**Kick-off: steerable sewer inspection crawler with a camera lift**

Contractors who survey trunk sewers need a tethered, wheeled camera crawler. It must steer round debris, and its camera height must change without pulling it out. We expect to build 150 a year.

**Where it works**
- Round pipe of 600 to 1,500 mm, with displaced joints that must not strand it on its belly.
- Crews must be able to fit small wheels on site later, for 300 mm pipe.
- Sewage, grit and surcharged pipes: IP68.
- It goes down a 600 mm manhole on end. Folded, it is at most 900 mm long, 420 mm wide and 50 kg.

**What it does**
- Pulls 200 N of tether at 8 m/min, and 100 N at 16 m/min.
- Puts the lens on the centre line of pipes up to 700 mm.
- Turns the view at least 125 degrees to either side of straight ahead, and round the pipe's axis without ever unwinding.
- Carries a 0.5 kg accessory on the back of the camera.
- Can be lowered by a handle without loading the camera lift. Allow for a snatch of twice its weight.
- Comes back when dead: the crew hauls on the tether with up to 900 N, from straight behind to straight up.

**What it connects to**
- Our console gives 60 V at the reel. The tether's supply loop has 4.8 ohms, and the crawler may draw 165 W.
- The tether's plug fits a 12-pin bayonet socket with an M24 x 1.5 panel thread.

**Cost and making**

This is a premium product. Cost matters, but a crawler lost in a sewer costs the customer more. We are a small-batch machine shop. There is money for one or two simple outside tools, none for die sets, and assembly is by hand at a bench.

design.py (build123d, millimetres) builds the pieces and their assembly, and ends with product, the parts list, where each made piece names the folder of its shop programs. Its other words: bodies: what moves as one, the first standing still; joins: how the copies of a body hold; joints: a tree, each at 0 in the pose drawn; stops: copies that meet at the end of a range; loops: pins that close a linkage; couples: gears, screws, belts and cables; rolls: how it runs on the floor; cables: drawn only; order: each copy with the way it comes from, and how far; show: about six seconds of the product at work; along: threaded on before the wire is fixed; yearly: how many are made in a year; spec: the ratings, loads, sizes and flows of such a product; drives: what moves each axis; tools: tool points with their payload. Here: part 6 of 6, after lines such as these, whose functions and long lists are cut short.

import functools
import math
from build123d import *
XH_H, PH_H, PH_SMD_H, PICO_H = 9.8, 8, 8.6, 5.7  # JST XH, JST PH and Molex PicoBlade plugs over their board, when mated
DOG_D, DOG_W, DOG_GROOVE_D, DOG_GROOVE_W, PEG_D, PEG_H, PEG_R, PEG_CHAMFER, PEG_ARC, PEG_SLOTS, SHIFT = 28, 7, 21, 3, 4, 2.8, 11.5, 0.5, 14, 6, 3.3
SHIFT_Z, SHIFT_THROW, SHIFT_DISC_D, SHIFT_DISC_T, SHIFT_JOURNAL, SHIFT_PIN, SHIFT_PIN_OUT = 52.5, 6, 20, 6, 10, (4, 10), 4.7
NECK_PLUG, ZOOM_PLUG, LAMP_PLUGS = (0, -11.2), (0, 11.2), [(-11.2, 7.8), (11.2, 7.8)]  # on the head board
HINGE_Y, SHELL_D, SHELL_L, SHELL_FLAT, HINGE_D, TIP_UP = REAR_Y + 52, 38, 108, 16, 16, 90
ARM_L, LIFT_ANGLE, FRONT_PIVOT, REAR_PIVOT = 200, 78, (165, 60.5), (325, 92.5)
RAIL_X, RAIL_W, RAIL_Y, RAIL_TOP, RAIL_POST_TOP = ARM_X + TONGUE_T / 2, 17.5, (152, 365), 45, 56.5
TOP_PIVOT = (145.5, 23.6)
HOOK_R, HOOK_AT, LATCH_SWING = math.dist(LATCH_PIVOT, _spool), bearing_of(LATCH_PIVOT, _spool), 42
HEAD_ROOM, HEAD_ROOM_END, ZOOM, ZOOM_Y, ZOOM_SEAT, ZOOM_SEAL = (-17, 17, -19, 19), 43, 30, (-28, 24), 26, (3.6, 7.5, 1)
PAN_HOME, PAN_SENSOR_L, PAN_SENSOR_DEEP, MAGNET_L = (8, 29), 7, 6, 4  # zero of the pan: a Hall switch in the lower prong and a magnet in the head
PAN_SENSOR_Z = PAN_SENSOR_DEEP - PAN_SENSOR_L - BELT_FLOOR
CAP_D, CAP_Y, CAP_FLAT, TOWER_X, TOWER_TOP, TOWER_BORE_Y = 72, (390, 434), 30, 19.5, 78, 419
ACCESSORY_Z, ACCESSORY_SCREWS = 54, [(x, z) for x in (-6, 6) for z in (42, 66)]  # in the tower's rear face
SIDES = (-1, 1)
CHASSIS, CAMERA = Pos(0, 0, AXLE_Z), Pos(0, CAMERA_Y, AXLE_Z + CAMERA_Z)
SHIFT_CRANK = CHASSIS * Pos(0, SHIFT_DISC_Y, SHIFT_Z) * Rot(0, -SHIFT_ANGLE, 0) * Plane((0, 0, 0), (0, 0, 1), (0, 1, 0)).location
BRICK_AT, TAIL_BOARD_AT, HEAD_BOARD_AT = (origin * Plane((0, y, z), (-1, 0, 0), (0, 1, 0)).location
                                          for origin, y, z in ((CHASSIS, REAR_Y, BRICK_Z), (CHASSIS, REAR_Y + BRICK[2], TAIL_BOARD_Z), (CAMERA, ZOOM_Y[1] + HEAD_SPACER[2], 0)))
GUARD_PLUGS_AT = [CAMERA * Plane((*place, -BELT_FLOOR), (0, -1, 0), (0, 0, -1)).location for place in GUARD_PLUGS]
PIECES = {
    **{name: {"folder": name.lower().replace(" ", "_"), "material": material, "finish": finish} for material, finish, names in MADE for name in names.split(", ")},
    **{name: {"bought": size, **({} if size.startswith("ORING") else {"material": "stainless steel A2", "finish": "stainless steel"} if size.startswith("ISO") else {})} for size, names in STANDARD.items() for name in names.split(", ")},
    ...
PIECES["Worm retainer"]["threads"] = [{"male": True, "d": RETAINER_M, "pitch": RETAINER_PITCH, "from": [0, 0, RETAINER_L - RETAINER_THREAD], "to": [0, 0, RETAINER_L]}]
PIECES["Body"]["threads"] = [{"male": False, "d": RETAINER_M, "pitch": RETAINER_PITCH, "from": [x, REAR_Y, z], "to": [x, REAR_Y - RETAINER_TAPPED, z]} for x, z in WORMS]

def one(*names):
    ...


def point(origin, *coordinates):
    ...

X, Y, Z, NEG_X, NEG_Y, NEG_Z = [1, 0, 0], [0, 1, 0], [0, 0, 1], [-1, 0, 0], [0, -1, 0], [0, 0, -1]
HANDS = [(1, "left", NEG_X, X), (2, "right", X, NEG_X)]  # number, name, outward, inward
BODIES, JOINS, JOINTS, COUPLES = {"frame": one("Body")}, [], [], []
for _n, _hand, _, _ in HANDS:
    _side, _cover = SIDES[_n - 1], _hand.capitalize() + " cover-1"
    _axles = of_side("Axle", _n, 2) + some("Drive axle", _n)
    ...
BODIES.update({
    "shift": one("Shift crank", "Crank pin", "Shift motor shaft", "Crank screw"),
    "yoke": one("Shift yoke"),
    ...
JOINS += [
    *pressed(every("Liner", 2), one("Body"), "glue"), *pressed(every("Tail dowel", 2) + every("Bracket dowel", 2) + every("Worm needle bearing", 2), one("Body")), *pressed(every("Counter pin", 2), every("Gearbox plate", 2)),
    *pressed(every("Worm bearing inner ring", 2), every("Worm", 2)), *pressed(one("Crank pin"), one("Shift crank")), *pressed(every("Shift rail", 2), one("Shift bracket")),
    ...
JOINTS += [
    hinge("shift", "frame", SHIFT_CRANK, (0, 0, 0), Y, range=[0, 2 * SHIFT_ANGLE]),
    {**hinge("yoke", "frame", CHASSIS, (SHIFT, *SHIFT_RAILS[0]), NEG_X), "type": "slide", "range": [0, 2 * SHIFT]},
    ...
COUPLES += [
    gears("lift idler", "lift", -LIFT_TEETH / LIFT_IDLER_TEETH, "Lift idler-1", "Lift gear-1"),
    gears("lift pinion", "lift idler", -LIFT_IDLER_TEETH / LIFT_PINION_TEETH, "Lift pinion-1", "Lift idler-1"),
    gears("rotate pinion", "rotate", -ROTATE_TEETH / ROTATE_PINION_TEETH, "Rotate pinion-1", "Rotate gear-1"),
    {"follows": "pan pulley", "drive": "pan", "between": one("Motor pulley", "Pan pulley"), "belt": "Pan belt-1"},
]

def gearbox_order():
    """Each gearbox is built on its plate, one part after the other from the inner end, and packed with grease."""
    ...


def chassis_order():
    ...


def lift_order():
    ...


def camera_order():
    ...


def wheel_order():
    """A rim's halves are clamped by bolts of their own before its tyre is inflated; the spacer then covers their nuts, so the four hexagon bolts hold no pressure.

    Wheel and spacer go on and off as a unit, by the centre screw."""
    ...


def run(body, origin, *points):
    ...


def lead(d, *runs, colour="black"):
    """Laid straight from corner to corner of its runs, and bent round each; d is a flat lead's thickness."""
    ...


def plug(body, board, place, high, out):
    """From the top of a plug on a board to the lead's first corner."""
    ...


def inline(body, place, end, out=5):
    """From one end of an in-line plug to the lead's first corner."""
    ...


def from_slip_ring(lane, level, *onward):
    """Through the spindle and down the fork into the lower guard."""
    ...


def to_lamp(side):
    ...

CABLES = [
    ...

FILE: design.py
    *[lead(d, from_slip_ring(lane, -47.5), inline("rotate", place, -1)[::-1]) for d, lane, place in zip((2, 1.1), (-3, 3), GUARD_PLUGS_AT)],
    lead(1.1, inline("rotate", GUARD_PLUGS_AT[1], 1), run("rotate", CAMERA, (*PAN_HOME, PAN_SENSOR_Z - 5), (*PAN_HOME, PAN_SENSOR_Z))),
    lead(2, inline("rotate", GUARD_PLUGS_AT[0], 1), run("rotate", CAMERA, (0, 22, -47.7)), run("pan", CAMERA, (0, -1, -47.7), (0, -1, -17), (0, 10, -17), (-12, 28, -17), (-12, 40.8, -17)),
         plug("pan", HEAD_BOARD_AT, NECK_PLUG, PICO_H, 6.5)[::-1]),
    lead(0.8, plug("pan", HEAD_BOARD_AT, ZOOM_PLUG, PICO_H, 3), run("pan", CAMERA, (0, 37.3, 17.8), (0, ZOOM_Y[1] - 4, 17.8), (0, ZOOM_Y[1] - 4, ZOOM / 2)), colour="white"),
    *[to_lamp(side) for side in SIDES],
]

product = {
    "name": "Steerable sewer inspection crawler with camera lift",
    "yearly": 150,
    "pieces": PIECES,
    "bodies": BODIES,
    "joins": JOINS,
    "joints": JOINTS,
    "couples": COUPLES,
    "loops": [{"between": [f"{hand} front arm", "carrier"], "at": point(CAMERA, out[0] * RAIL_X, *TOP_PIVOT), "axis": X} for _, hand, out, _ in HANDS]
    + [{"between": ["yoke", "shift"], "type": "slot", "along": Z, "at": point(SHIFT_CRANK, -SHIFT_THROW, 0, -SHIFT_PIN_OUT / 2), "axis": Y}],
    "stops": [*[{"joint": "yoke", "at": end, "between": one("Shift yoke", "Shift bracket")} for end in (0, 2 * SHIFT)],
              {"joint": "connector", "at": 0, "between": one("Connector shell", "Tail housing")}, {"joint": "connector", "at": TIP_UP, "between": one("Connector shell", "Tail housing")},
              {"joint": "latch", "at": 0, "between": one("Handle bar", "Right cheek")}, {"joint": "latch", "at": LATCH_SWING, "between": ["Right lever-1", "Latch spool-2"]}],
    "rolls": {"along": NEG_Y, "wheels": [["left front axle", "Tyre-1"], ["left drive", "Tyre-2"], ["right front axle", "Tyre-3"], ["right drive", "Tyre-4"]]},
    "drives": [  # wheels: 7 x 2, 0.72 of it at the tyres, so 1.6 and 2.3 N m at the motor; lift: 12 N m x 36 / 17 x 0.94; pan: what its clutch passes
        *[{"joint": f"{hand} drive", "by": [f"Drive motor-{n}", f"Drive motor shaft-{n}"], "rated": 16, "peak": 23, "speed": 64} for n, hand, _, _ in HANDS],
        {"joint": "shift", "by": one("Shift motor", "Shift motor shaft"), "rated": 2, "peak": 3, "speed": 30},
        {"joint": "lift", "by": one("Lift motor", "Lift motor shaft"), "rated": 23.5, "peak": 33, "speed": 14, "brake": True},
        {"joint": "rotate", "by": one("Rotate motor", "Rotate motor shaft"), "rated": 1.1, "peak": 1.6, "speed": 46},
        {"joint": "pan", "by": one("Pan motor", "Pan motor shaft"), "rated": 0.3, "peak": 0.4, "speed": 40},
    ],
    "tools": [{"on": "Cable tower-1", "at": point(CAMERA, 0, CAP_Y[1], ACCESSORY_Z), "payload_kg": 0.5}],
    "cables": CABLES,
    "order": gearbox_order() + chassis_order() + lift_order() + camera_order() + wheel_order(),
    "show": [
        {"light": True, "seconds": 0.3},
        {"move": {"roll": 350, "pan": 70}, "seconds": 1.6},
        {"move": {"rotate": 180, "pan": -70}, "seconds": 1.2},
        {"move": {"rotate": 360, "pan": 0}, "seconds": 0.9},
        {"move": {"lift": LIFT_ANGLE}, "seconds": 1.2},
        {"move": {"lift": 0, "roll": 0}, "seconds": 1.4},
    ],
    "spec": {"grams": 45000, "volts": 60, "watts": 165, "ip": 68,
             "loads": [{"on": "Tether socket-1", "newtons": 900, "way": Y},  # hauled back by its tether with twice its weight
                       {"joint": "right drive", "newton_metres": 23}, {"joint": "lift", "newton_metres": 33}]},
}
